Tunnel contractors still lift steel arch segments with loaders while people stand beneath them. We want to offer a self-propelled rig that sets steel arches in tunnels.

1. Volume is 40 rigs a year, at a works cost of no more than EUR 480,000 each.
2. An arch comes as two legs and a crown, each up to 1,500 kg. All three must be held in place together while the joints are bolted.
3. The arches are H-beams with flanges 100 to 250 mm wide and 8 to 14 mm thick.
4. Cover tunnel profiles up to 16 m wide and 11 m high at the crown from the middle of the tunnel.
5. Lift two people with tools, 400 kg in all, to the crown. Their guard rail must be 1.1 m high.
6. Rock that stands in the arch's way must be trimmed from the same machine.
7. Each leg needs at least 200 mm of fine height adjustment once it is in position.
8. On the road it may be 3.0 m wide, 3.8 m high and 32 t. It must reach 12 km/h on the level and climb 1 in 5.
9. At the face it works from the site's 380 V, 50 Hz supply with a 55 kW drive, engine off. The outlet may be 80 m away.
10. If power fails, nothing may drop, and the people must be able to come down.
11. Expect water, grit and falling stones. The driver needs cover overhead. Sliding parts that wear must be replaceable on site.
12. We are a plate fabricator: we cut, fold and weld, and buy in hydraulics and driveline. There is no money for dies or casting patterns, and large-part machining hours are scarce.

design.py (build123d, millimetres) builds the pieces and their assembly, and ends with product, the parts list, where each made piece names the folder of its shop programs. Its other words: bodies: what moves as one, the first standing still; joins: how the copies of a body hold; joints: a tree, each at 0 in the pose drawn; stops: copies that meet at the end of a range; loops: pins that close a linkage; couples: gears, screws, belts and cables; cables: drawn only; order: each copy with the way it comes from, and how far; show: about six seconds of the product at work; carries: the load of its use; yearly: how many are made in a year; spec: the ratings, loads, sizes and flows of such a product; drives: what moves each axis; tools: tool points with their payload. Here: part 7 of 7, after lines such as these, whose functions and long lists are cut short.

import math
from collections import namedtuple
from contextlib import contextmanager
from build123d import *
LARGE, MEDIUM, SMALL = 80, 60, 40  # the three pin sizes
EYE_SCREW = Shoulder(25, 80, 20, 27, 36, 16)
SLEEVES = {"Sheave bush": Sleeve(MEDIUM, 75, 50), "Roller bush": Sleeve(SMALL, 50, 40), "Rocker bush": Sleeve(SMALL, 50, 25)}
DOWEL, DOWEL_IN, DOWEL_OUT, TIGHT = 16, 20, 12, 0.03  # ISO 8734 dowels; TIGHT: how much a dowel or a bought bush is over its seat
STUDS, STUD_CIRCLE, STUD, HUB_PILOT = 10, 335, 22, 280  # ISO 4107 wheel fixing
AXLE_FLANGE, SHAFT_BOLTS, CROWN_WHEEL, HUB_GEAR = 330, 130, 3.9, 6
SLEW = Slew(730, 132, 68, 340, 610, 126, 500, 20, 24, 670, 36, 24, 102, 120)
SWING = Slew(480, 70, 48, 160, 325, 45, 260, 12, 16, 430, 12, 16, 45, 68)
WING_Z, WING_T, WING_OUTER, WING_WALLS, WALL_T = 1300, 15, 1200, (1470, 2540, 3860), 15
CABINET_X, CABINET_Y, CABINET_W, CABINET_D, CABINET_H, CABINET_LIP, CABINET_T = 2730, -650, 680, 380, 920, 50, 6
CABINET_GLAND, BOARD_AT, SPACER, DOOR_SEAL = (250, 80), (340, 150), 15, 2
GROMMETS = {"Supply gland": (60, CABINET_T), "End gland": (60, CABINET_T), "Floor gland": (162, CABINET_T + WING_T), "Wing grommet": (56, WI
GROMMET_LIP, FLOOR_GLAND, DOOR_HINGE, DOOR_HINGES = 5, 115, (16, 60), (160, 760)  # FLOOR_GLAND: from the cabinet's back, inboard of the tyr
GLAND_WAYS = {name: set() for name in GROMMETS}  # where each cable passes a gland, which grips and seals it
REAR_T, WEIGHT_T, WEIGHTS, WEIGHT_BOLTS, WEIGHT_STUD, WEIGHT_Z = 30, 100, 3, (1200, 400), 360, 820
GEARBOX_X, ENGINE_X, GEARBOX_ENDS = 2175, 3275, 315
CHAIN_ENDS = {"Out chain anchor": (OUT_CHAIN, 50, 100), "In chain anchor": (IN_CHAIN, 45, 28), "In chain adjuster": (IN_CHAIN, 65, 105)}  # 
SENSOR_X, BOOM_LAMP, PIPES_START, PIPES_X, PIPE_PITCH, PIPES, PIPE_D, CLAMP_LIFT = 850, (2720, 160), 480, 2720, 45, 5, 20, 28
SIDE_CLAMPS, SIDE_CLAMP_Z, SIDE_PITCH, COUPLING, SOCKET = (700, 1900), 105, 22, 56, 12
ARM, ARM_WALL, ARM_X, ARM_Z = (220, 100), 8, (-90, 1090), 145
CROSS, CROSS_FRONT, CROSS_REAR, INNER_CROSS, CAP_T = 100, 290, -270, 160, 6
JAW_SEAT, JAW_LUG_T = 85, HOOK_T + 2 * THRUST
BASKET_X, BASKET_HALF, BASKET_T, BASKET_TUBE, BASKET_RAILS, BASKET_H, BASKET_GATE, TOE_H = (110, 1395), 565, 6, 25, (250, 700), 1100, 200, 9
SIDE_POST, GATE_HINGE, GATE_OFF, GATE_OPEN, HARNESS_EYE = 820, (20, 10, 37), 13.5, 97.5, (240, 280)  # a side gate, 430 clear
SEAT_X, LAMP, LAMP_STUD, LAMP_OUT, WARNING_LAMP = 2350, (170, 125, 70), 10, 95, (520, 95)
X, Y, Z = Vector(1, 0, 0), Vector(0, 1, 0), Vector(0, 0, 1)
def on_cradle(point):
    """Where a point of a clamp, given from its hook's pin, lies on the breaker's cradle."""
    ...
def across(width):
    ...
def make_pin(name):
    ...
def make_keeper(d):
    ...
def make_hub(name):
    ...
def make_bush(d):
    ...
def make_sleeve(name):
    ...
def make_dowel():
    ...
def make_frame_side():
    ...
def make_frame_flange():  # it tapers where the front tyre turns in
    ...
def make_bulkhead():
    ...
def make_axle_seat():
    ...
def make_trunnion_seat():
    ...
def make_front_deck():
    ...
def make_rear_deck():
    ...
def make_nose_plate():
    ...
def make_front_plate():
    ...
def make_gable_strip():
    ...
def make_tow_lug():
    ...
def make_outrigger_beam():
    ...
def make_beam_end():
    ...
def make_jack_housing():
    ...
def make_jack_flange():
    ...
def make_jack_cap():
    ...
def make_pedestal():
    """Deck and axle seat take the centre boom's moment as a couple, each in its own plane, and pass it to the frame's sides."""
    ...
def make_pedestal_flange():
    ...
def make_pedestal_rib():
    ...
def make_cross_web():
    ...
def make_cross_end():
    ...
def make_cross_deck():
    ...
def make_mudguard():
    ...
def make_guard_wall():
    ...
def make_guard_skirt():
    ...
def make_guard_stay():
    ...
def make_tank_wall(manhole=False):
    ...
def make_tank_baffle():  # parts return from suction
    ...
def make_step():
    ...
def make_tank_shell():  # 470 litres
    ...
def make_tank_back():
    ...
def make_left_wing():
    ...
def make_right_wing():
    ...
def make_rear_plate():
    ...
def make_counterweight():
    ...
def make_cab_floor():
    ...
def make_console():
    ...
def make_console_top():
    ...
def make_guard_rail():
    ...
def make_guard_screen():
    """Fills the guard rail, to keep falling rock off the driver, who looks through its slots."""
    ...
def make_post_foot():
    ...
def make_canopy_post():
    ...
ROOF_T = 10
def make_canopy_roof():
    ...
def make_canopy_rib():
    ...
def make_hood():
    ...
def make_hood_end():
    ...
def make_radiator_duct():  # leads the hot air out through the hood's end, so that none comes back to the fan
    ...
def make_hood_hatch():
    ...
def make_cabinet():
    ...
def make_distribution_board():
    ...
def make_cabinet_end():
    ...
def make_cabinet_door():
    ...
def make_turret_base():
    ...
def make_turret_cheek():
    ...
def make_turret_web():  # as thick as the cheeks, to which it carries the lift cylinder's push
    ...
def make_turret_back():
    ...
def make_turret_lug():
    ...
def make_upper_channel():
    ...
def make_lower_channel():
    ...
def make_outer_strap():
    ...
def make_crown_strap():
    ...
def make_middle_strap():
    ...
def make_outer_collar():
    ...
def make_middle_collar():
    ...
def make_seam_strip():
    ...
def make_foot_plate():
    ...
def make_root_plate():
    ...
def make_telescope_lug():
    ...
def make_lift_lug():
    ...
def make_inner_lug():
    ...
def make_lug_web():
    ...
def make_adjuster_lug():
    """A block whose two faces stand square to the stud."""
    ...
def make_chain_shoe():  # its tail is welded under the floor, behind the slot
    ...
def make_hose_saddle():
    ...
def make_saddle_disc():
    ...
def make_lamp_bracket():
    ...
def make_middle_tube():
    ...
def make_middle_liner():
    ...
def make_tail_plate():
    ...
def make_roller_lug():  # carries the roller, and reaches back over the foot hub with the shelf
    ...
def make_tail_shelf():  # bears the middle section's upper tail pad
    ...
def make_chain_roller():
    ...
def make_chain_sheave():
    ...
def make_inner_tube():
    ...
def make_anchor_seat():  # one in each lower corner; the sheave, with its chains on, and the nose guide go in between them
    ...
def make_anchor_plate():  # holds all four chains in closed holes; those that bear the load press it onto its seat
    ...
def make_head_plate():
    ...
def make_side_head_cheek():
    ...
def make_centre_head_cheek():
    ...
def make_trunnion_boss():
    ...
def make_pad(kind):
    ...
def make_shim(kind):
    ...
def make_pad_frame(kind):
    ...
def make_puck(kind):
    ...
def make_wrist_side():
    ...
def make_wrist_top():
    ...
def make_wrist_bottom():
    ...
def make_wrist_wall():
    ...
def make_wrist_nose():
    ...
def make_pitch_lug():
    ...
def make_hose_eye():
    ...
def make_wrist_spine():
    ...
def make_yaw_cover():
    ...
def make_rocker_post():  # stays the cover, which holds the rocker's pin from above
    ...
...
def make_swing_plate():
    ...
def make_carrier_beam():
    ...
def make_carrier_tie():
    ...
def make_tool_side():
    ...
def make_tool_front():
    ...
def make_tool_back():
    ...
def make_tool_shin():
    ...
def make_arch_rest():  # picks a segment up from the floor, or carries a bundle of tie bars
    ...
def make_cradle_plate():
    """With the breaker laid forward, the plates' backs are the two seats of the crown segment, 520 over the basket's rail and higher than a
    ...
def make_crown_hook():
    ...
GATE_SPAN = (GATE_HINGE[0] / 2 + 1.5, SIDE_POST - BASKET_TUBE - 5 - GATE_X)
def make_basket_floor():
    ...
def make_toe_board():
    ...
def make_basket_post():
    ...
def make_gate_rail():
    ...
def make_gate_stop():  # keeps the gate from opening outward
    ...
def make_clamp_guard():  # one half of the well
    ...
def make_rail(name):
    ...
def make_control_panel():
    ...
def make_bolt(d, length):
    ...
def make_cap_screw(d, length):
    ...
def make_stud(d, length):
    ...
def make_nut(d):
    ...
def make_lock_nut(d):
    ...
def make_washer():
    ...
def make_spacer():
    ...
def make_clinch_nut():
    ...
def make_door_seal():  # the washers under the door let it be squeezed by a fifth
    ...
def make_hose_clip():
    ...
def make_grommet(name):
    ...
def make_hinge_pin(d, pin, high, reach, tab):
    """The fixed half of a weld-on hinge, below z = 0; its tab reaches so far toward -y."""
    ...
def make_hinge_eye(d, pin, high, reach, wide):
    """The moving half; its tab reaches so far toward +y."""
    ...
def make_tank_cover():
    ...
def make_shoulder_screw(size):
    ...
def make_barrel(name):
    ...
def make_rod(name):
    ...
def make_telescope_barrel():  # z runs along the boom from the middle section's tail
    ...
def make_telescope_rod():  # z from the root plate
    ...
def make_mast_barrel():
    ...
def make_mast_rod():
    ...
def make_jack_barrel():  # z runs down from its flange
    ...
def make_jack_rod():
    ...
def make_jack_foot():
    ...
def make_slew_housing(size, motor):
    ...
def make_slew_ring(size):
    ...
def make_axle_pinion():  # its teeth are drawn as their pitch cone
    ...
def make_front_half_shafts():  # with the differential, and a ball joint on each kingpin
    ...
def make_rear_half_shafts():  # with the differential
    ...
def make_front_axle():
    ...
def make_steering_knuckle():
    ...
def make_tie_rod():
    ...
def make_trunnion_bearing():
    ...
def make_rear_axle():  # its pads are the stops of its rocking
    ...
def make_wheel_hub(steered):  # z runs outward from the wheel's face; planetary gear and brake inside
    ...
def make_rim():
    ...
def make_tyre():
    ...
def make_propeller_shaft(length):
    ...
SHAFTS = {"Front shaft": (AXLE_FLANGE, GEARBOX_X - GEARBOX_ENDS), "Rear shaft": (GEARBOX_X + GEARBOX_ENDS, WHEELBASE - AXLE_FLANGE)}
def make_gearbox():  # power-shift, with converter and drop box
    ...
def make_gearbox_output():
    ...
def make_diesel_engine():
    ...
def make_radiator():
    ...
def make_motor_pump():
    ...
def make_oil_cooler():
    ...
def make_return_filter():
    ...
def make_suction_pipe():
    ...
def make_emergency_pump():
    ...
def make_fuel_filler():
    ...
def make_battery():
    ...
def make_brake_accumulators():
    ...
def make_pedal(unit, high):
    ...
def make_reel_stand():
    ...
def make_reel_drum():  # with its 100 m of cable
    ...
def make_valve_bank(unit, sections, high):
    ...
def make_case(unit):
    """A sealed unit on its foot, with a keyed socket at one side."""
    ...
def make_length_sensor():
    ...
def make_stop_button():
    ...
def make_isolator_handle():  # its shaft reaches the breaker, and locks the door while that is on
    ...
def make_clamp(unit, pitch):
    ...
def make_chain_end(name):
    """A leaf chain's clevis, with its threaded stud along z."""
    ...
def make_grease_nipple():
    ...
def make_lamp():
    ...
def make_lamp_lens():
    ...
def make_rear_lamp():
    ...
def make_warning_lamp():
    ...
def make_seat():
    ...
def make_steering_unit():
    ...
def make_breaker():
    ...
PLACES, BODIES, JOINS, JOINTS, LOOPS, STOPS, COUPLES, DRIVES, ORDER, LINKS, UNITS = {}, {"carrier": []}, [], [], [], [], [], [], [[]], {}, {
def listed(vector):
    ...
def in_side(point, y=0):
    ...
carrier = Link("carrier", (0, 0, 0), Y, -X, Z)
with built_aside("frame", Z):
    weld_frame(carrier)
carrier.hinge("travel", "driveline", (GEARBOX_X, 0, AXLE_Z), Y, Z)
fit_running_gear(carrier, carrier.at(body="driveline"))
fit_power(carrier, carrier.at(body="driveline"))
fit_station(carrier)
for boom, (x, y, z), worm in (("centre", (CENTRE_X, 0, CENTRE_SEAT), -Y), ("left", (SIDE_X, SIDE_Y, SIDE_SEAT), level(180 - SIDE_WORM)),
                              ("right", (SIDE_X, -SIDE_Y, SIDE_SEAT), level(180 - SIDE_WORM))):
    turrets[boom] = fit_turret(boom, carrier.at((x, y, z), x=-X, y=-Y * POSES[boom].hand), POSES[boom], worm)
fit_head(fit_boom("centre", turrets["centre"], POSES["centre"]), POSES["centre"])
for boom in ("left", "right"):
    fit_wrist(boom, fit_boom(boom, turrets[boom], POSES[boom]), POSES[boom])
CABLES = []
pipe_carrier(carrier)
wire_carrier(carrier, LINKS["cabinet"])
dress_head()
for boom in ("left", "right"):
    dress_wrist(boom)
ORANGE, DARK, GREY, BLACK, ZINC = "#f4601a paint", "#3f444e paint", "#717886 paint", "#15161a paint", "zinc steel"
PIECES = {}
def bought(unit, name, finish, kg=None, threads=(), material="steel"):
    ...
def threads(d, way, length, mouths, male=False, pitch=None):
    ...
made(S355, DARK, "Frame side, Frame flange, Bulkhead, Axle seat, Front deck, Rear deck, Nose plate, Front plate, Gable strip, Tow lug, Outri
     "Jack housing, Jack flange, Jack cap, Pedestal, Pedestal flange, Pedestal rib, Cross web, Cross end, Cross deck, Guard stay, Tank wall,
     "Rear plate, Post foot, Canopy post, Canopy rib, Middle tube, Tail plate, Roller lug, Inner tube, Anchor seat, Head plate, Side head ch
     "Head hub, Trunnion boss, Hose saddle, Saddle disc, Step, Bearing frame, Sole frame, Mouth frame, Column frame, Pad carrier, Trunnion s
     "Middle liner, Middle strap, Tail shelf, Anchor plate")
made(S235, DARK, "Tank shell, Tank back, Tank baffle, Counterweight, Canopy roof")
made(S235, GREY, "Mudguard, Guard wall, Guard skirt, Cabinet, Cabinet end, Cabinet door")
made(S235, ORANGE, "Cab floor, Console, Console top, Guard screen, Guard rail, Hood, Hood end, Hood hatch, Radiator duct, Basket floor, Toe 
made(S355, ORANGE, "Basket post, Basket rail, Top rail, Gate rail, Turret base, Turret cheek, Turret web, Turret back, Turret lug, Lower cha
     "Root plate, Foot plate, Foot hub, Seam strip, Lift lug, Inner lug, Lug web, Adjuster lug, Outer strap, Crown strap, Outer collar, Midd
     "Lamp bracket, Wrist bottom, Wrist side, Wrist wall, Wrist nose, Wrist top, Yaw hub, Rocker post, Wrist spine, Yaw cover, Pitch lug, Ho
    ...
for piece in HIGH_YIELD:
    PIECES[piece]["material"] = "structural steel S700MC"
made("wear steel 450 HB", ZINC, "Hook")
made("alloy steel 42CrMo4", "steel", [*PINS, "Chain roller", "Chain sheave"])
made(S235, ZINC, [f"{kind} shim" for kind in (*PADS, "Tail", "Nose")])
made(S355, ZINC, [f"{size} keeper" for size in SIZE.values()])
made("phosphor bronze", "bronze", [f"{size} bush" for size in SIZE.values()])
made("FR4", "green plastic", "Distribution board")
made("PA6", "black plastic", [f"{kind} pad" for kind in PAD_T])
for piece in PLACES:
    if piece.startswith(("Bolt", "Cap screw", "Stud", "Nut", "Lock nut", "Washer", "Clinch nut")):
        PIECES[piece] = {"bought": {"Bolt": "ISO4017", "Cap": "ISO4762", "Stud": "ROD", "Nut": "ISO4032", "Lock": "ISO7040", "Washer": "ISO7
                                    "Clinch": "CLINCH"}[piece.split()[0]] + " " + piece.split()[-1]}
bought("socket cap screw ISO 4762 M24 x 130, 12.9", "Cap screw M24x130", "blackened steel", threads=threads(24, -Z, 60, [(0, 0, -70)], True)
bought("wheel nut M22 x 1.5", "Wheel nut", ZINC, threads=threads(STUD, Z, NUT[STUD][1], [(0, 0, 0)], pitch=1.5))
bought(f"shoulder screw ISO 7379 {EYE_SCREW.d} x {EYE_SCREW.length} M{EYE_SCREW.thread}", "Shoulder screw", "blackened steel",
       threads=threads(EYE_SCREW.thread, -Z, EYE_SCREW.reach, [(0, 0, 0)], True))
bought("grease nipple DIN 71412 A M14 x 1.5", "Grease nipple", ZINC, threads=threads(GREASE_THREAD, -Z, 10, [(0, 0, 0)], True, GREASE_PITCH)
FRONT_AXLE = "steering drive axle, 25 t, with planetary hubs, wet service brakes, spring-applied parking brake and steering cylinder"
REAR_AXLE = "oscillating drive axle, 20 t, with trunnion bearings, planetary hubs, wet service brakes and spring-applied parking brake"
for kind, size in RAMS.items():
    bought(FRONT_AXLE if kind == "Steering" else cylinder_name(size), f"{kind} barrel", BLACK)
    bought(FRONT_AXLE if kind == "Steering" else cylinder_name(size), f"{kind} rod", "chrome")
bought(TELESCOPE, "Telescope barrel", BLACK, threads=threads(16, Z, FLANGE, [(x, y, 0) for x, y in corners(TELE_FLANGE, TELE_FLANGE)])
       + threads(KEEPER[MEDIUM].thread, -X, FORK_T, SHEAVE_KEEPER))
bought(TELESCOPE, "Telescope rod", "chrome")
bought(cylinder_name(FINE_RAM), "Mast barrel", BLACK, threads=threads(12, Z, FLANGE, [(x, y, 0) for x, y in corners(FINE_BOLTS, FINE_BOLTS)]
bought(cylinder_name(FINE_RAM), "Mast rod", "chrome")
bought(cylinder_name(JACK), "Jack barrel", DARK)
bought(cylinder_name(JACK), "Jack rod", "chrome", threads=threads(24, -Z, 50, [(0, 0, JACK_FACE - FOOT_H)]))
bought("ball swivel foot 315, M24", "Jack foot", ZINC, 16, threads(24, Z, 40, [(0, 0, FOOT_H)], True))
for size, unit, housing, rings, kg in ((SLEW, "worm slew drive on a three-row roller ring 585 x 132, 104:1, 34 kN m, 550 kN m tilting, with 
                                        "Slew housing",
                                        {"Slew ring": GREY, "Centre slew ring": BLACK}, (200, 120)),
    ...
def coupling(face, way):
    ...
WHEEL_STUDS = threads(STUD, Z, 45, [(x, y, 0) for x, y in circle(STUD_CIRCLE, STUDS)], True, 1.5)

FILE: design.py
for axle, end, kg in ((FRONT_AXLE, "Front", 500), (REAR_AXLE, "Rear", 470)):
    bought(axle, f"{end} axle", BLACK, kg)
    bought(axle, f"{end} pinion", "steel", threads=coupling(AXLE_FLANGE, 1))
    bought(axle, f"{end} half shafts", "steel")
    bought(axle, f"{end} hub", BLACK, 130, WHEEL_STUDS)
bought(REAR_AXLE, "Trunnion bearing", BLACK, 30)
bought(FRONT_AXLE, "Steering knuckle", BLACK, 40)
bought(FRONT_AXLE, "Tie rod", BLACK, 12)
WHEEL = "wheel with solid industrial tyre 425/65-22.5 on rim 13.00-22.5, 11 t steered at 15 km/h"  # with the booms in and level, the front ones bear 10 t each
bought(WHEEL, "Rim", DARK, 70)
bought(WHEEL, "Tyre", "black rubber", 290, material="rubber")
bought("propeller shaft 1530, 6 kN m", "Front shaft", BLACK, 38)
bought("propeller shaft 380, 6 kN m", "Rear shaft", BLACK, 20)
POWER_PACK = "power pack: 4-cylinder diesel motor 96 kW, alternator 28 V 70 A, converter, power-shift gearbox, drop box, working pump and stop solenoid"
bought(POWER_PACK, "Diesel engine", DARK, 620)
bought(POWER_PACK, "Gearbox", GREY, 460)
bought(POWER_PACK, "Gearbox output", "steel", threads=coupling(GEARBOX_ENDS, 1) + coupling(-GEARBOX_ENDS, -1))
bought("spring-braked cable reel, 100 m 4 x 35 mm2, with slip rings and hydraulic motor", "Reel stand", DARK, 100)
bought("spring-braked cable reel, 100 m 4 x 35 mm2, with slip rings and hydraulic motor", "Reel drum", BLACK, 380)
bought("LED work lamp 24 V 12 W", "Work lamp", BLACK, 0.9, material="aluminium")
bought("LED work lamp 24 V 12 W", "Lamp lens", "white plastic", 0.05, material="PC")
bought("LED warning lamp 24 V 5 W", "Warning lamp", "red plastic", 0.2, threads(LAMP_STUD, -Z, 12, [(0, 0, 0)], True), "PC")
bought("LED rear lamp 24 V 12 W, on a stalk", "Rear lamp", BLACK, 0.6, threads(LAMP_STUD, -Z, ROOF_T, [(0, 0, 0)], True), "aluminium")
bought("drain plug M16 with bonded seal", "Drain plug", ZINC, threads=threads(16, -Z, WALL_T, [(0, 0, 0)], True))
bought("self-adhesive sealing strip 6 x 2", "Door seal", "black rubber", material="rubber EPDM")
bought("hose clip DIN 3016, 46 x 20", "Hose clip", ZINC)
bought("hexagon spacer M4 x 15, male and female", "Spacer", "brass", None, threads(4, -Z, 6, [(0, 0, 0)], True) + threads(4, -Z, 9, [(0, 0, SPACER)]), "brass")
for piece, (hole, wall) in GROMMETS.items():
    bought(f"{'cable entry membrane IP65' if GLAND_WAYS[piece] else 'cable grommet'} for a {hole} hole in a {wall} wall", piece, "black rubber", material="rubber")
for piece, (chain, _, stud) in CHAIN_ENDS.items():
    bought(f"anchor bolt M{chain.thread} x {stud} with pin, for leaf chain {chain.name}", piece, ZINC, threads=threads(chain.thread, -Z, stud, [(0, 0, stud)], True))
for piece, size in SLEEVES.items():
    bought(f"graphite-plugged bronze bush {size.bore} x {size.seat} x {size.length}", piece, "bronze", material="bronze")
bought(f"dowel ISO 8734 {DOWEL} m6 x {DOWEL_IN + DOWEL_OUT}", "Dowel", "steel")
for half in ("pin", "eye"):
    bought(f"{half} half of a weld-on lift-off hinge 16 x 120", f"Door hinge {half}", GREY)
    bought("weld-on self-closing spring hinge 20", f"Gate hinge {half}", ORANGE)
for piece, unit, finish, kg in (
        ("Radiator", "radiator with charge cooler", BLACK, 70),
        ("Motor pump", "motor-pump set 380 V 55 kW, 120 l/min at 250 bar, with dump valve", "#2c5a8c paint", 480),
        ("Oil cooler", "oil cooler with fan 24 V 96 W", BLACK, 35),
        ("Return filter", "tank-top return filter with breather and level switch", GREY, 12),
        ("Fuel filler", "fuel filler with suction pipe and gauge", BLACK, 2),
        ("Suction pipe", "tank-top suction pipe with strainer, cock and gasket", BLACK, 6),
        ("Emergency pump", "emergency pump 24 V 2 kW, 250 bar, with hand pump, key switch, relief and check valves, suction pipe and gasket", BLACK, 18),
        ("Carrier valves", "cartridge valve manifold 24 V, CAN, 10 functions with manual overrides, with pressure filter, steering priority, a dump valve that opens "
                           "without current, and behind it a check valve and an emergency inlet", GREY, 45),
        ("Battery", "lead battery 24 V 180 Ah in its vented box, with isolator and a fuse for each lead", "black plastic", 95),
        ("Seat", "driver's seat with suspension", "black plastic", 35),
        ("Steering unit", "hydrostatic steering unit with column and wheel", BLACK, 12),
        ("Display", "display with joysticks, start key, parking brake and lamp switches 24 V 10 W, CAN", "black plastic", 1.5),
        ("Stop button", "emergency stop button in box, 2 NC, 24 V", "red plastic", 0.3),
        ("Soft starter", "soft starter 380 V 55 kW", "grey plastic", 9),
        ("Main switchgear", "circuit breaker 380 V 125 A with earth-leakage trip, phase monitor, contactor and fused 6 A tap", "grey plastic", 12),
        ("Controller", "mobile controller 24 V with load-moment limiter, radio receiver and tilt sensor, CAN", "black plastic", 1.5),
        ("Power supply", "power supply and battery charger 380 V to 27.6 V 40 A, with output fuse and blocking diode", "aluminium", 3.3),
        ("Relay box", "relay box 24 V, CAN, two relays of 20 A", "black plastic", 0.4),
        ("Isolator handle", "door-coupling rotary handle with shaft and interlock, IP65", "red plastic", 0.4),
        ("Brake accumulators", "brake charging valve with two diaphragm accumulators of 1.4 l", BLACK, 14),
        ("Brake pedal", "dual-circuit brake valve with pedal", BLACK, 5),
        ("Accelerator pedal", "accelerator pedal with sensor, 24 V", BLACK, 1),
        ("Tank cover", "tank cleaning cover 380 with NBR gasket", DARK, 9),
        ("Safety relay", "safety relay 24 V, two channels, with eight contacts of 6 A", "yellow plastic", 0.4),
        ("Boom valves", "proportional valve bank 24 V, 4 sections with hand levers, CAN, port reliefs of 160 and 250 bar on the telescope's", BLACK, 38),
        ("Head valves", "proportional valve bank 24 V, 6 sections, 40 l/min, with port reliefs", DARK, 14),
        ("Boom module", "sealed I/O module 24 V, CAN, 16 outputs of 2 A", "#6a7280 paint", 1.6),
        ("Length sensor", "draw-wire length and angle sensor 24 V, CAN, 6 m", "#a9adb8 paint", 9),
        ("Inclinometer", "inclinometer 24 V, CAN", "black plastic", 0.2),
        ("Gripper valves", "twin solenoid valve block 24 V for the jaws, with a pressure switch for each", ZINC, 5),
        ("Pipe clamp", "pipe clamp DIN 3015, 5 x 20", "aluminium", 0.9),
        ("Side clamp", "row clamp for 5 pipes of 20", "aluminium", 0.3),
        ("Basket controls", "basket control box 24 V, CAN, with key and two-hand control", "#c4c7cf paint", 3),
        ("Breaker", "hydraulic breaker, 45 mm point, 120 bar, 40 l/min", BLACK, 105)):
    bought(unit, piece, finish, kg)

AXES = [axis["joint"] for axis in DRIVES]
for axis in JOINTS:
    if axis["name"] in AXES:  # while one axis runs through its range, holding valves and worms keep all the others still
        axis["after"] = {other: 0 for other in AXES if other != axis["name"]}

SHOW = []


def scene(seconds, centre, **sides):
    """All other axes hold where they are."""
    held = SHOW[-1]["move"] if SHOW else dict.fromkeys(AXES, 0)
    moves = {f"{side} {axis.replace('_', ' ')}": value for axis, pair in sides.items() for side, value in zip(("left", "right"), pair)}
    SHOW.append({"move": held | centre | moves, "seconds": seconds})


scene(1, {"breaker tilt": 90}, slew=(18, 12), lift=(-14, -14), gripper_swing=(15, 33))  # to the segments
scene(0.4, {"crown jaw": -40}, inner_jaw=(-40, -40), outer_jaw=(-40, -40))  # open the jaws
scene(0.5, {"crown jaw": 10}, inner_jaw=(20, 20), outer_jaw=(20, 20))  # grip
scene(2.2, {"centre lift": 20, "centre telescope": 1400, "basket levelling": -20}, lift=(26, 26), telescope=(1400, 1400), wrist_pitch=(-39, -35),
      wrist_yaw=(33, 44), gripper_swing=(-24, -7))  # raise them
scene(0.7, {}, fine_lift=(200, 200))  # set them
scene(0.6, {"crown jaw": -40, "centre telescope": 1000}, inner_jaw=(-40, -40), outer_jaw=(-40, -40), fine_lift=(20, 20))  # let go
scene(1, {"centre slew": -12, "head swing": 18, "tool arm pitch": 35, "breaker tilt": 15})  # trim the rock for the next arch
ARCH_SEAT, CROWN_SEAT = (ARM_X[1] / 2, 0, ARM_Z + ARM[1] / 2), on_cradle((-85, JAW_SEAT + CROSS / 2))
product = {
    "name": "Three-boom tunnel arch installation rig",
    "yearly": 40,
    "pieces": PIECES,
    "bodies": BODIES,
    "joins": JOINS,
    "joints": JOINTS,
    "loops": LOOPS,
    "stops": STOPS,
    "couples": COUPLES,
    "drives": DRIVES,
    "tools": [{"on": "Gripper arm-1", "at": listed(LINKS["left gripper"].point(ARCH_SEAT)), "payload_kg": 1500},
              {"on": "Gripper arm-2", "at": listed(LINKS["right gripper"].point(ARCH_SEAT)), "payload_kg": 1500},
              {"on": "Cradle plate-1", "at": listed(LINKS["breaker"].point(in_side(CROWN_SEAT))), "payload_kg": 1500}],
    "cables": CABLES,
    "order": ORDER[0],
    "show": SHOW,
    "carries": [{"on": ["Basket floor-1"], "newtons": 4000}],
    "spec": {"grams": 26_000_000, "volts": 380, "watts": 55_000},
}


def copies(name, piece):
    return [place * piece for place in PLACES[name]]


if __name__ == "__main__":
    assembly = Compound(children=[
        *copies("Frame side", make_frame_side()),  # Frame side
        *copies("Bulkhead", make_bulkhead()),  # Bulkhead
        *copies("Axle seat", make_axle_seat()),  # Axle seat
        *copies("Frame flange", make_frame_flange()),  # Frame flange
        *copies("Outrigger beam", make_outrigger_beam()),  # Outrigger beam
        *copies("Beam end", make_beam_end()),  # Beam end
        *copies("Jack housing", make_jack_housing()),  # Jack housing
        *copies("Jack flange", make_jack_flange()),  # Jack flange
        *copies("Jack cap", make_jack_cap()),  # Jack cap
        *copies("Tow lug", make_tow_lug()),  # Tow lug
        *copies("Front deck", make_front_deck()),  # Front deck
        *copies("Rear deck", make_rear_deck()),  # Rear deck
        *copies("Nose plate", make_nose_plate()),  # Nose plate
        *copies("Front plate", make_front_plate()),  # Front plate
        *copies("Gable strip", make_gable_strip()),  # Gable strip
        *copies("Pedestal", make_pedestal()),  # Pedestal
        *copies("Pedestal rib", make_pedestal_rib()),  # Pedestal rib
        *copies("Pedestal flange", make_pedestal_flange()),  # Pedestal flange
        *copies("Cross web", make_cross_web()),  # Cross web
        *copies("Cross end", make_cross_end()),  # Cross end
        *copies("Cross deck", make_cross_deck()),  # Cross deck
        *copies("Guard stay", make_guard_stay()),  # Guard stay
        *copies("Guard wall", make_guard_wall()),  # Guard wall
        *copies("Mudguard", make_mudguard()),  # Mudguard
        *copies("Guard skirt", make_guard_skirt()),  # Guard skirt
        *copies("Tank wall", make_tank_wall()),  # Tank wall
        *copies("Tank back", make_tank_back()),  # Tank back
        *copies("Tank shell", make_tank_shell()),  # Tank shell
        *copies("Step", make_step()),  # Step
        *copies("Left wing", make_left_wing()),  # Left wing
        *copies("Right wing", make_right_wing()),  # Right wing
        *copies("Rear plate", make_rear_plate()),  # Rear plate
        *copies("Front axle", make_front_axle()),  # Front axle
        *copies("Front pinion", make_axle_pinion()),  # Front pinion
        *copies("Front half shafts", make_front_half_shafts()),  # Front half shafts
        *copies("Steering knuckle", make_steering_knuckle()),  # Steering knuckle
        *copies("Front hub", make_wheel_hub(True)),  # Front hub
        *copies("Steering barrel", make_barrel("Steering")),  # Steering barrel
        *copies("Steering rod", make_rod("Steering")),  # Steering rod
        *copies("Tie rod", make_tie_rod()),  # Tie rod
        *copies("Rear axle", make_rear_axle()),  # Rear axle
        *copies("Rear pinion", make_axle_pinion()),  # Rear pinion
        *copies("Rear half shafts", make_rear_half_shafts()),  # Rear half shafts
        *copies("Rear hub", make_wheel_hub(False)),  # Rear hub
        *copies("Bolt M20x60", make_bolt(20, 60)),  # Bolt M20x60
        *copies("Rim", make_rim()),  # Rim
        *copies("Tyre", make_tyre()),  # Tyre
        *copies("Wheel nut", make_nut(STUD)),  # Wheel nut
        *copies("Jack barrel", make_jack_barrel()),  # Jack barrel
        *copies("Jack rod", make_jack_rod()),  # Jack rod
        *copies("Bolt M20x45", make_bolt(20, 45)),  # Bolt M20x45
        *copies("Jack foot", make_jack_foot()),  # Jack foot
        *copies("Work lamp", make_lamp()),  # Work lamp
        *copies("Lamp lens", make_lamp_lens()),  # Lamp lens
        *copies("Bolt M16x16", make_bolt(16, 16)),  # Bolt M16x16
        *copies("Hose clip", make_hose_clip()),  # Hose clip
        *copies("Bolt M8x16", make_bolt(8, 16)),  # Bolt M8x16
        *copies("Gearbox", make_gearbox()),  # Gearbox
        *copies("Diesel engine", make_diesel_engine()),  # Diesel engine
        *copies("Gearbox output", make_gearbox_output()),  # Gearbox output
        *copies("Carrier valves", make_valve_bank("Carrier valves", 5, 130)),  # Carrier valves
        *copies("Bolt M12x25", make_bolt(12, 25)),  # Bolt M12x25
        *copies("Radiator", make_radiator()),  # Radiator
        *copies("Front shaft", make_propeller_shaft(SHAFTS["Front shaft"][1] - SHAFTS["Front shaft"][0])),  # Front shaft
        *copies("Bolt M12x30", make_bolt(12, 30)),  # Bolt M12x30
        *copies("Rear shaft", make_propeller_shaft(SHAFTS["Rear shaft"][1] - SHAFTS["Rear shaft"][0])),  # Rear shaft
        *copies("Motor pump", make_motor_pump()),  # Motor pump
        *copies("Oil cooler", make_oil_cooler()),  # Oil cooler
        *copies("Return filter", make_return_filter()),  # Return filter
        *copies("Suction pipe", make_suction_pipe()),  # Suction pipe
        *copies("Battery", make_battery()),  # Battery
        *copies("Fuel filler", make_fuel_filler()),  # Fuel filler
        *copies("Drain plug", make_bolt(16, WALL_T)),  # Drain plug
        *copies("Wing grommet", make_grommet("Wing grommet")),  # Wing grommet
        *copies("Washer M6", make_washer()),  # Washer M6
        *copies("Cap screw M6x8", make_cap_screw(6, 8)),  # Cap screw M6x8
        *copies("Reel stand", make_reel_stand()),  # Reel stand
        *copies("Reel drum", make_reel_drum()),  # Reel drum
        *copies("Hood", make_hood()),  # Hood
        *copies("Hood end", make_hood_end()),  # Hood end
        *copies("Clinch nut M6", make_clinch_nut()),  # Clinch nut M6
        *copies("Bolt M10x16", make_bolt(10, 16)),  # Bolt M10x16
        *copies("Hood hatch", make_hood_hatch()),  # Hood hatch
        *copies("Bolt M6x12", make_bolt(6, 12)),  # Bolt M6x12
        *copies("Cabinet", make_cabinet()),  # Cabinet
        *copies("Cabinet end", make_cabinet_end()),  # Cabinet end
        *copies("Main switchgear", make_case("Main switchgear")),  # Main switchgear
        *copies("Soft starter", make_case("Soft starter")),  # Soft starter
        *copies("Power supply", make_case("Power supply")),  # Power supply
        *copies("Controller", make_case("Controller")),  # Controller
        *copies("Safety relay", make_case("Safety relay")),  # Safety relay
        *copies("Spacer", make_spacer()),  # Spacer
        *copies("Distribution board", make_distribution_board()),  # Distribution board
        *copies("Cap screw M4x8", make_cap_screw(4, 8)),  # Cap screw M4x8
        *copies("Cabinet door", make_cabinet_door()),  # Cabinet door
        *copies("Door seal", make_door_seal()),  # Door seal
        *copies("Bolt M6x16", make_bolt(6, 16)),  # Bolt M6x16
        *copies("Stop button", make_stop_button()),  # Stop button
        *copies("Counterweight", make_counterweight()),  # Counterweight
        *copies("Stud M24x360", make_stud(24, WEIGHT_STUD)),  # Stud M24x360
        *copies("Cab floor", make_cab_floor()),  # Cab floor
        *copies("Console", make_console()),  # Console
        *copies("Console top", make_console_top()),  # Console top
        *copies("Guard screen", make_guard_screen()),  # Guard screen
        *copies("Guard rail", make_guard_rail()),  # Guard rail
        *copies("Display", make_case("Display")),  # Display
        *copies("Steering unit", make_steering_unit()),  # Steering unit
        *copies("Seat", make_seat()),  # Seat
        *copies("Canopy roof", make_canopy_roof()),  # Canopy roof
        *copies("Canopy post", make_canopy_post()),  # Canopy post
        *copies("Canopy rib", make_canopy_rib()),  # Canopy rib
        *copies("Post foot", make_post_foot()),  # Post foot
        *copies("Slew housing", make_slew_housing(SLEW, 1)),  # Slew housing
        *copies("Centre slew ring", make_slew_ring(SLEW)),  # Centre slew ring
        *copies("Turret base", make_turret_base()),  # Turret base
        *copies("Turret cheek", make_turret_cheek()),  # Turret cheek
        *copies("Turret web", make_turret_web()),  # Turret web
        *copies("Turret back", make_turret_back()),  # Turret back
        *copies("Turret lug", make_turret_lug()),  # Turret lug
        *copies("Boom valves", make_valve_bank("Boom valves", 4, 110)),  # Boom valves
        *copies("Slew ring", make_slew_ring(SLEW)),  # Slew ring
        *copies("Lower channel", make_lower_channel()),  # Lower channel
        *copies("Upper channel", make_upper_channel()),  # Upper channel
        *copies("Root plate", make_root_plate()),  # Root plate
        *copies("Foot plate", make_foot_plate()),  # Foot plate
        *copies("Foot hub", make_hub("Foot hub")),  # Foot hub
        *copies("Seam strip", make_seam_strip()),  # Seam strip
        *copies("Inner lug", make_inner_lug()),  # Inner lug
        *copies("Lift lug", make_lift_lug()),  # Lift lug
        *copies("Lug web", make_lug_web()),  # Lug web
        *copies("Adjuster lug", make_adjuster_lug()),  # Adjuster lug
        *copies("Outer strap", make_outer_strap()),  # Outer strap
        *copies("Outer collar", make_outer_collar()),  # Outer collar
        *copies("Crown strap", make_crown_strap()),  # Crown strap
        *copies("Hose saddle", make_hose_saddle()),  # Hose saddle
        *copies("Saddle disc", make_saddle_disc()),  # Saddle disc
        *copies("Warning lamp", make_warning_lamp()),  # Warning lamp
        *copies("Large bush", make_bush(LARGE)),  # Large bush
        *copies("Length sensor", make_length_sensor()),  # Length sensor
        *copies("Pipe clamp", make_clamp("Pipe clamp", PIPE_PITCH)),  # Pipe clamp
        *copies("Side clamp", make_clamp("Side clamp", SIDE_PITCH)),  # Side clamp
        *copies("Nut M16", make_nut(16)),  # Nut M16
        *copies("Middle tube", make_middle_tube()),  # Middle tube
        *copies("Tail plate", make_tail_plate()),  # Tail plate
        *copies("Roller lug", make_roller_lug()),  # Roller lug
        *copies("Middle strap", make_middle_strap()),  # Middle strap
        *copies("Middle collar", make_middle_collar()),  # Middle collar
        *copies("Bearing frame", make_pad_frame("Bearing")),  # Bearing frame
        *copies("Telescope barrel", make_telescope_barrel()),  # Telescope barrel
        *copies("Telescope rod", make_telescope_rod()),  # Telescope rod
        *copies("Sheave pin", make_pin("Sheave pin")),  # Sheave pin
        *copies("Medium keeper", make_keeper(MEDIUM)),  # Medium keeper
        *copies("Bolt M10x20", make_bolt(10, 20)),  # Bolt M10x20
        *copies("Roller pin", make_pin("Roller pin")),  # Roller pin
        *copies("Small keeper", make_keeper(SMALL)),  # Small keeper
        *copies("Tail pad", make_puck("Tail")),  # Tail pad
        *copies("Bearing pad", make_pad("Bearing")),  # Bearing pad
        *copies("Mouth frame", make_pad_frame("Mouth")),  # Mouth frame
        *copies("Mouth pad", make_pad("Mouth")),  # Mouth pad
        *copies("Bolt M10x30", make_bolt(10, 30)),  # Bolt M10x30
        *copies("Inner tube", make_inner_tube()),  # Inner tube
        *copies("Head plate", make_head_plate()),  # Head plate
        *copies("Centre head cheek", make_centre_head_cheek()),  # Centre head cheek
        *copies("Head hub", make_hub("Head hub")),  # Head hub
        *copies("Medium bush", make_bush(MEDIUM)),  # Medium bush
        *copies("Head valves", make_valve_bank("Head valves", 5, 70)),  # Head valves
        *copies("Boom module", make_case("Boom module")),  # Boom module
        *copies("Foot pin", make_pin("Foot pin")),  # Foot pin
        *copies("Grease nipple", make_grease_nipple()),  # Grease nipple
        *copies("Large keeper", make_keeper(LARGE)),  # Large keeper
        *copies("Lift barrel", make_barrel("Lift")),  # Lift barrel
        *copies("Lift rod", make_rod("Lift")),  # Lift rod
        *copies("Lift base pin", make_pin("Lift base pin")),  # Lift base pin
        *copies("Lift rod pin", make_pin("Lift rod pin")),  # Lift rod pin
        *copies("Knuckle deck", make_knuckle_deck()),  # Knuckle deck
        *copies("Knuckle cheek", make_knuckle_cheek()),  # Knuckle cheek
        *copies("Knuckle side", make_knuckle_side()),  # Knuckle side
        *copies("Knuckle front", make_knuckle_front()),  # Knuckle front
        *copies("Knuckle belly", make_knuckle_belly()),  # Knuckle belly
        *copies("Level lug", make_level_lug()),  # Level lug
        *copies("Inclinometer", make_case("Inclinometer")),  # Inclinometer
        *copies("Head pin", make_pin("Head pin")),  # Head pin
        *copies("Level barrel", make_barrel("Level")),  # Level barrel
        *copies("Level rod", make_rod("Level")),  # Level rod
        *copies("Level pin", make_pin("Level pin")),  # Level pin
        *copies("Eye pin", make_pin("Eye pin")),  # Eye pin
        *copies("Swing housing", make_slew_housing(SWING, -1)),  # Swing housing
        *copies("Swing ring", make_slew_ring(SWING)),  # Swing ring
        *copies("Cap screw M16x65", make_cap_screw(16, 65)),  # Cap screw M16x65
        *copies("Swing plate", make_swing_plate()),  # Swing plate
        *copies("Carrier beam", make_carrier_beam()),  # Carrier beam
        *copies("Carrier tie", make_carrier_tie()),  # Carrier tie
        *copies("Cap screw M16x45", make_cap_screw(16, 45)),  # Cap screw M16x45
        *copies("Tool side", make_tool_side()),  # Tool side
        *copies("Tool front", make_tool_front()),  # Tool front
        *copies("Tool back", make_tool_back()),  # Tool back
        *copies("Tool shin", make_tool_shin()),  # Tool shin
        *copies("Arch rest", make_arch_rest()),  # Arch rest
        *copies("Tool hub", make_hub("Tool hub")),  # Tool hub
        *copies("Tilt barrel", make_barrel("Tilt")),  # Tilt barrel
        *copies("Tilt rod", make_rod("Tilt")),  # Tilt rod
        *copies("Arm pin", make_pin("Arm pin")),  # Arm pin
        *copies("Cradle hub", make_hub("Cradle hub")),  # Cradle hub
        *copies("Cradle plate", make_cradle_plate()),  # Cradle plate
        *copies("Small bush", make_bush(SMALL)),  # Small bush
        *copies("Breaker", make_breaker()),  # Breaker
        *copies("Bolt M16x160", make_bolt(16, 160)),  # Bolt M16x160
        *copies("Lock nut M16", make_lock_nut(16)),  # Lock nut M16
        *copies("Cradle pin", make_pin("Cradle pin")),  # Cradle pin
        *copies("Tool pin", make_pin("Tool pin")),  # Tool pin
        *copies("Tool barrel", make_barrel("Tool")),  # Tool barrel
        *copies("Tool rod", make_rod("Tool")),  # Tool rod
        *copies("Tool base pin", make_pin("Tool base pin")),  # Tool base pin
        *copies("Basket floor", make_basket_floor()),  # Basket floor
        *copies("Basket post", make_basket_post()),  # Basket post
        *copies("Toe board", make_toe_board()),  # Toe board
        *copies("Basket rail", make_rail("Basket rail")),  # Basket rail
        *copies("Gate rail", make_gate_rail()),  # Gate rail
        *copies("Control panel", make_control_panel()),  # Control panel
        *copies("Top rail", make_rail("Top rail")),  # Top rail
        *copies("Basket controls", make_case("Basket controls")),  # Basket controls
        *copies("Lamp bracket", make_lamp_bracket()),  # Lamp bracket
        *copies("Side head cheek", make_side_head_cheek()),  # Side head cheek
        *copies("Trunnion boss", make_trunnion_boss()),  # Trunnion boss
        *copies("Wrist bottom", make_wrist_bottom()),  # Wrist bottom
        *copies("Wrist side", make_wrist_side()),  # Wrist side
        *copies("Wrist wall", make_wrist_wall()),  # Wrist wall
        *copies("Wrist nose", make_wrist_nose()),  # Wrist nose
        *copies("Wrist top", make_wrist_top()),  # Wrist top
        *copies("Yaw hub", make_hub("Yaw hub")),  # Yaw hub
        *copies("Rocker post", make_rocker_post()),  # Rocker post
        *copies("Wrist spine", make_wrist_spine()),  # Wrist spine
        *copies("Yaw cover", make_yaw_cover()),  # Yaw cover
        *copies("Pitch lug", make_pitch_lug()),  # Pitch lug
        *copies("Hose eye", make_hose_eye()),  # Hose eye
        *copies("Pitch barrel", make_barrel("Pitch")),  # Pitch barrel
        *copies("Pitch rod", make_rod("Pitch")),  # Pitch rod
        *copies("Trunnion pin", make_pin("Trunnion pin")),  # Trunnion pin
        *copies("Rocker hub", make_hub("Rocker hub")),  # Rocker hub
        *copies("Rocker plate", make_rocker_plate()),  # Rocker plate
        *copies("Rocker pin", make_pin("Rocker pin")),  # Rocker pin
        *copies("Column floor", make_column_floor()),  # Column floor
        *copies("Column", make_column()),  # Column
        *copies("Yaw crank", make_yaw_crank()),  # Yaw crank
        *copies("Linkage hub", make_hub("Linkage hub")),  # Linkage hub
        *copies("Yaw ear", make_yaw_ear()),  # Yaw ear
        *copies("Mast barrel", make_mast_barrel()),  # Mast barrel
        *copies("Mast rod", make_mast_rod()),  # Mast rod
        *copies("Bolt M12x45", make_bolt(12, 45)),  # Bolt M12x45
        *copies("Mast", make_mast()),  # Mast
        *copies("Mast lip", make_mast_lip()),  # Mast lip
        *copies("Mast cheek", make_mast_cheek()),  # Mast cheek
        *copies("Mast cap", make_mast_cap()),  # Mast cap
        *copies("Column frame", make_pad_frame("Column")),  # Column frame
        *copies("Swing hub", make_hub("Swing hub")),  # Swing hub
        *copies("Column pad", make_pad("Column")),  # Column pad
        *copies("Mast pin", make_pin("Mast pin")),  # Mast pin
        *copies("Yaw pin", make_pin("Yaw pin")),  # Yaw pin
        *copies("Yaw barrel", make_barrel("Yaw")),  # Yaw barrel
        *copies("Yaw rod", make_rod("Yaw")),  # Yaw rod
        *copies("Yaw base pin", make_pin("Yaw base pin")),  # Yaw base pin
        *copies("Link web", make_link_web()),  # Link web
        *copies("Link plate", make_link_plate()),  # Link plate
        *copies("Link pin", make_pin("Link pin")),  # Link pin
        *copies("Gripper arm", make_gripper_arm()),  # Gripper arm
        *copies("Arm cap", make_arm_cap()),  # Arm cap
        *copies("Gripper cheek", make_gripper_cheek()),  # Gripper cheek
        *copies("Swing lug", make_swing_lug()),  # Swing lug
        *copies("Cross beam", make_cross_beam()),  # Cross beam
        *copies("Front stub", make_front_stub()),  # Front stub

        *copies("Rear stub", make_rear_stub()),  # Rear stub
        *copies("Cross cap", make_cross_cap()),  # Cross cap
        *copies("Jaw lug", make_jaw_lug()),  # Jaw lug
        *copies("Fixed jaw", make_fixed_jaw()),  # Fixed jaw
        *copies("Hook hub", make_hub("Hook hub")),  # Hook hub
        *copies("Hook", make_hook()),  # Hook
        *copies("Hook pin", make_pin("Hook pin")),  # Hook pin
        *copies("Jaw barrel", make_barrel("Jaw")),  # Jaw barrel
        *copies("Jaw rod", make_rod("Jaw")),  # Jaw rod
        *copies("Shoulder screw", make_shoulder_screw(EYE_SCREW)),  # Shoulder screw
        *copies("Gripper valves", make_case("Gripper valves")),  # Gripper valves
        *copies("Swing pin", make_pin("Swing pin")),  # Swing pin
        *copies("Swing barrel", make_barrel("Swing")),  # Swing barrel
        *copies("Swing rod", make_rod("Swing")),  # Swing rod
        *copies("Trunnion seat", make_trunnion_seat()),  # Trunnion seat
        *copies("Trunnion bearing", make_trunnion_bearing()),  # Trunnion bearing
        *copies("Dowel", make_dowel()),  # Dowel
        *copies("Tank front", make_tank_wall(manhole=True)),  # Tank front
        *copies("Tank baffle", make_tank_baffle()),  # Tank baffle
        *copies("Tank cover", make_tank_cover()),  # Tank cover
        *copies("Bolt M10x25", make_bolt(10, 25)),  # Bolt M10x25
        *copies("Radiator duct", make_radiator_duct()),  # Radiator duct
        *copies("Brake accumulators", make_brake_accumulators()),  # Brake accumulators
        *copies("Brake pedal", make_pedal("Brake pedal", 70)),  # Brake pedal
        *copies("Accelerator pedal", make_pedal("Accelerator pedal", 40)),  # Accelerator pedal
        *copies("Relay box", make_case("Relay box")),  # Relay box
        *copies("Isolator handle", make_isolator_handle()),  # Isolator handle
        *copies("Door hinge pin", make_hinge_pin(DOOR_HINGE[0], 8, DOOR_HINGE[1], 30, (2, DOOR_HINGE[0] / 2))),  # Door hinge pin
        *copies("Door hinge eye", make_hinge_eye(DOOR_HINGE[0], 8, DOOR_HINGE[1], DOOR_HINGE[0] / 2, CABINET_T)),  # Door hinge eye
        *copies("Cap screw M6x20", make_cap_screw(6, 20)),  # Cap screw M6x20
        *copies("Cap screw M24x130", make_cap_screw(24, 130)),  # Cap screw M24x130
        *copies("Middle liner", make_middle_liner()),  # Middle liner
        *copies("Tail shelf", make_tail_shelf()),  # Tail shelf
        *copies("Anchor seat", make_anchor_seat()),  # Anchor seat
        *copies("Anchor plate", make_anchor_plate()),  # Anchor plate
        *copies("Chain roller", make_chain_roller()),  # Chain roller
        *copies("Chain sheave", make_chain_sheave()),  # Chain sheave
        *copies("Nut M24", make_nut(24)),  # Nut M24
        *copies("Bolt M16x50", make_bolt(16, 50)),  # Bolt M16x50
        *copies("Sole pad", make_pad("Sole")),  # Sole pad
        *copies("Sole frame", make_pad_frame("Sole")),  # Sole frame
        *copies("Pad carrier", make_pad_carrier()),  # Pad carrier
        *copies("Bolt M10x45", make_bolt(10, 45)),  # Bolt M10x45
        *copies("Mast wall", make_mast_wall()),  # Mast wall
        *copies("Lock nut M20", make_lock_nut(20)),  # Lock nut M20
        *copies("Crown hub", make_hub("Crown hub")),  # Crown hub
        *copies("Crown hook", make_crown_hook()),  # Crown hook
        *copies("Crown pin", make_pin("Crown pin")),  # Crown pin
        *copies("Crown eye pin", make_pin("Crown eye pin")),  # Crown eye pin
        *copies("Crown barrel", make_barrel("Crown")),  # Crown barrel
        *copies("Crown rod", make_rod("Crown")),  # Crown rod
        *copies("Gate stop", make_gate_stop()),  # Gate stop
        *copies("Harness eye", make_hose_eye()),  # Harness eye
        *copies("Gate hinge pin", make_hinge_pin(*GATE_HINGE, GATE_OFF, across(12))),  # Gate hinge pin
        *copies("Gate hinge eye", make_hinge_eye(*GATE_HINGE[:2], BASKET_TUBE, GATE_SPAN[0], BASKET_TUBE)),  # Gate hinge eye
        *copies("Supply gland", make_grommet("Supply gland")),  # Supply gland
        *copies("End gland", make_grommet("End gland")),  # End gland
        *copies("Floor gland", make_grommet("Floor gland")),  # Floor gland
        *copies("Out chain anchor", make_chain_end("Out chain anchor")),  # Out chain anchor
        *copies("In chain anchor", make_chain_end("In chain anchor")),  # In chain anchor
        *copies("In chain adjuster", make_chain_end("In chain adjuster")),  # In chain adjuster
        *copies("Sheave bush", make_sleeve("Sheave bush")),  # Sheave bush
        *copies("Roller bush", make_sleeve("Roller bush")),  # Roller bush
        *copies("Rocker bush", make_sleeve("Rocker bush")),  # Rocker bush
        *copies("Bearing shim", make_shim("Bearing")),  # Bearing shim
        *copies("Sole shim", make_shim("Sole")),  # Sole shim
        *copies("Mouth shim", make_shim("Mouth")),  # Mouth shim
        *copies("Column shim", make_shim("Column")),  # Column shim
        *copies("Tail shim", make_shim("Tail")),  # Tail shim
        *copies("Column plate", make_cladding("Column plate")),  # Column plate
        *copies("Column band", make_cladding("Column band")),  # Column band
        *copies("Column collar", make_cladding("Column collar")),  # Column collar
        *copies("Collar flange", make_collar_flange()),  # Collar flange
        *copies("Column rib", make_column_rib()),  # Column rib
        *copies("Front rail", make_rail("Front rail")),  # Front rail
        *copies("Rear rail", make_rail("Rear rail")),  # Rear rail
        *copies("Gate", make_rail("Gate")),  # Gate
        *copies("Bolt M24x80", make_bolt(24, 80)),  # Bolt M24x80
        *copies("Telescope lug", make_telescope_lug()),  # Telescope lug
        *copies("Telescope pin", make_pin("Telescope pin")),  # Telescope pin
        *copies("Chain shoe", make_chain_shoe()),  # Chain shoe
        *copies("Keel pad", make_puck("Keel")),  # Keel pad
        *copies("Nose pad", make_puck("Nose")),  # Nose pad
        *copies("Nose shim", make_shim("Nose")),  # Nose shim
        *copies("Knuckle rib", make_knuckle_rib()),  # Knuckle rib
        *copies("Clamp guard", make_clamp_guard()),  # Clamp guard
        *copies("Emergency pump", make_emergency_pump()),  # Emergency pump
        *copies("Rear lamp", make_rear_lamp()),  # Rear lamp
        *copies("Column neck", make_column_neck()),  # Column neck
        *copies("Knuckle pin", make_pin("Knuckle pin")),  # Knuckle pin
    ])
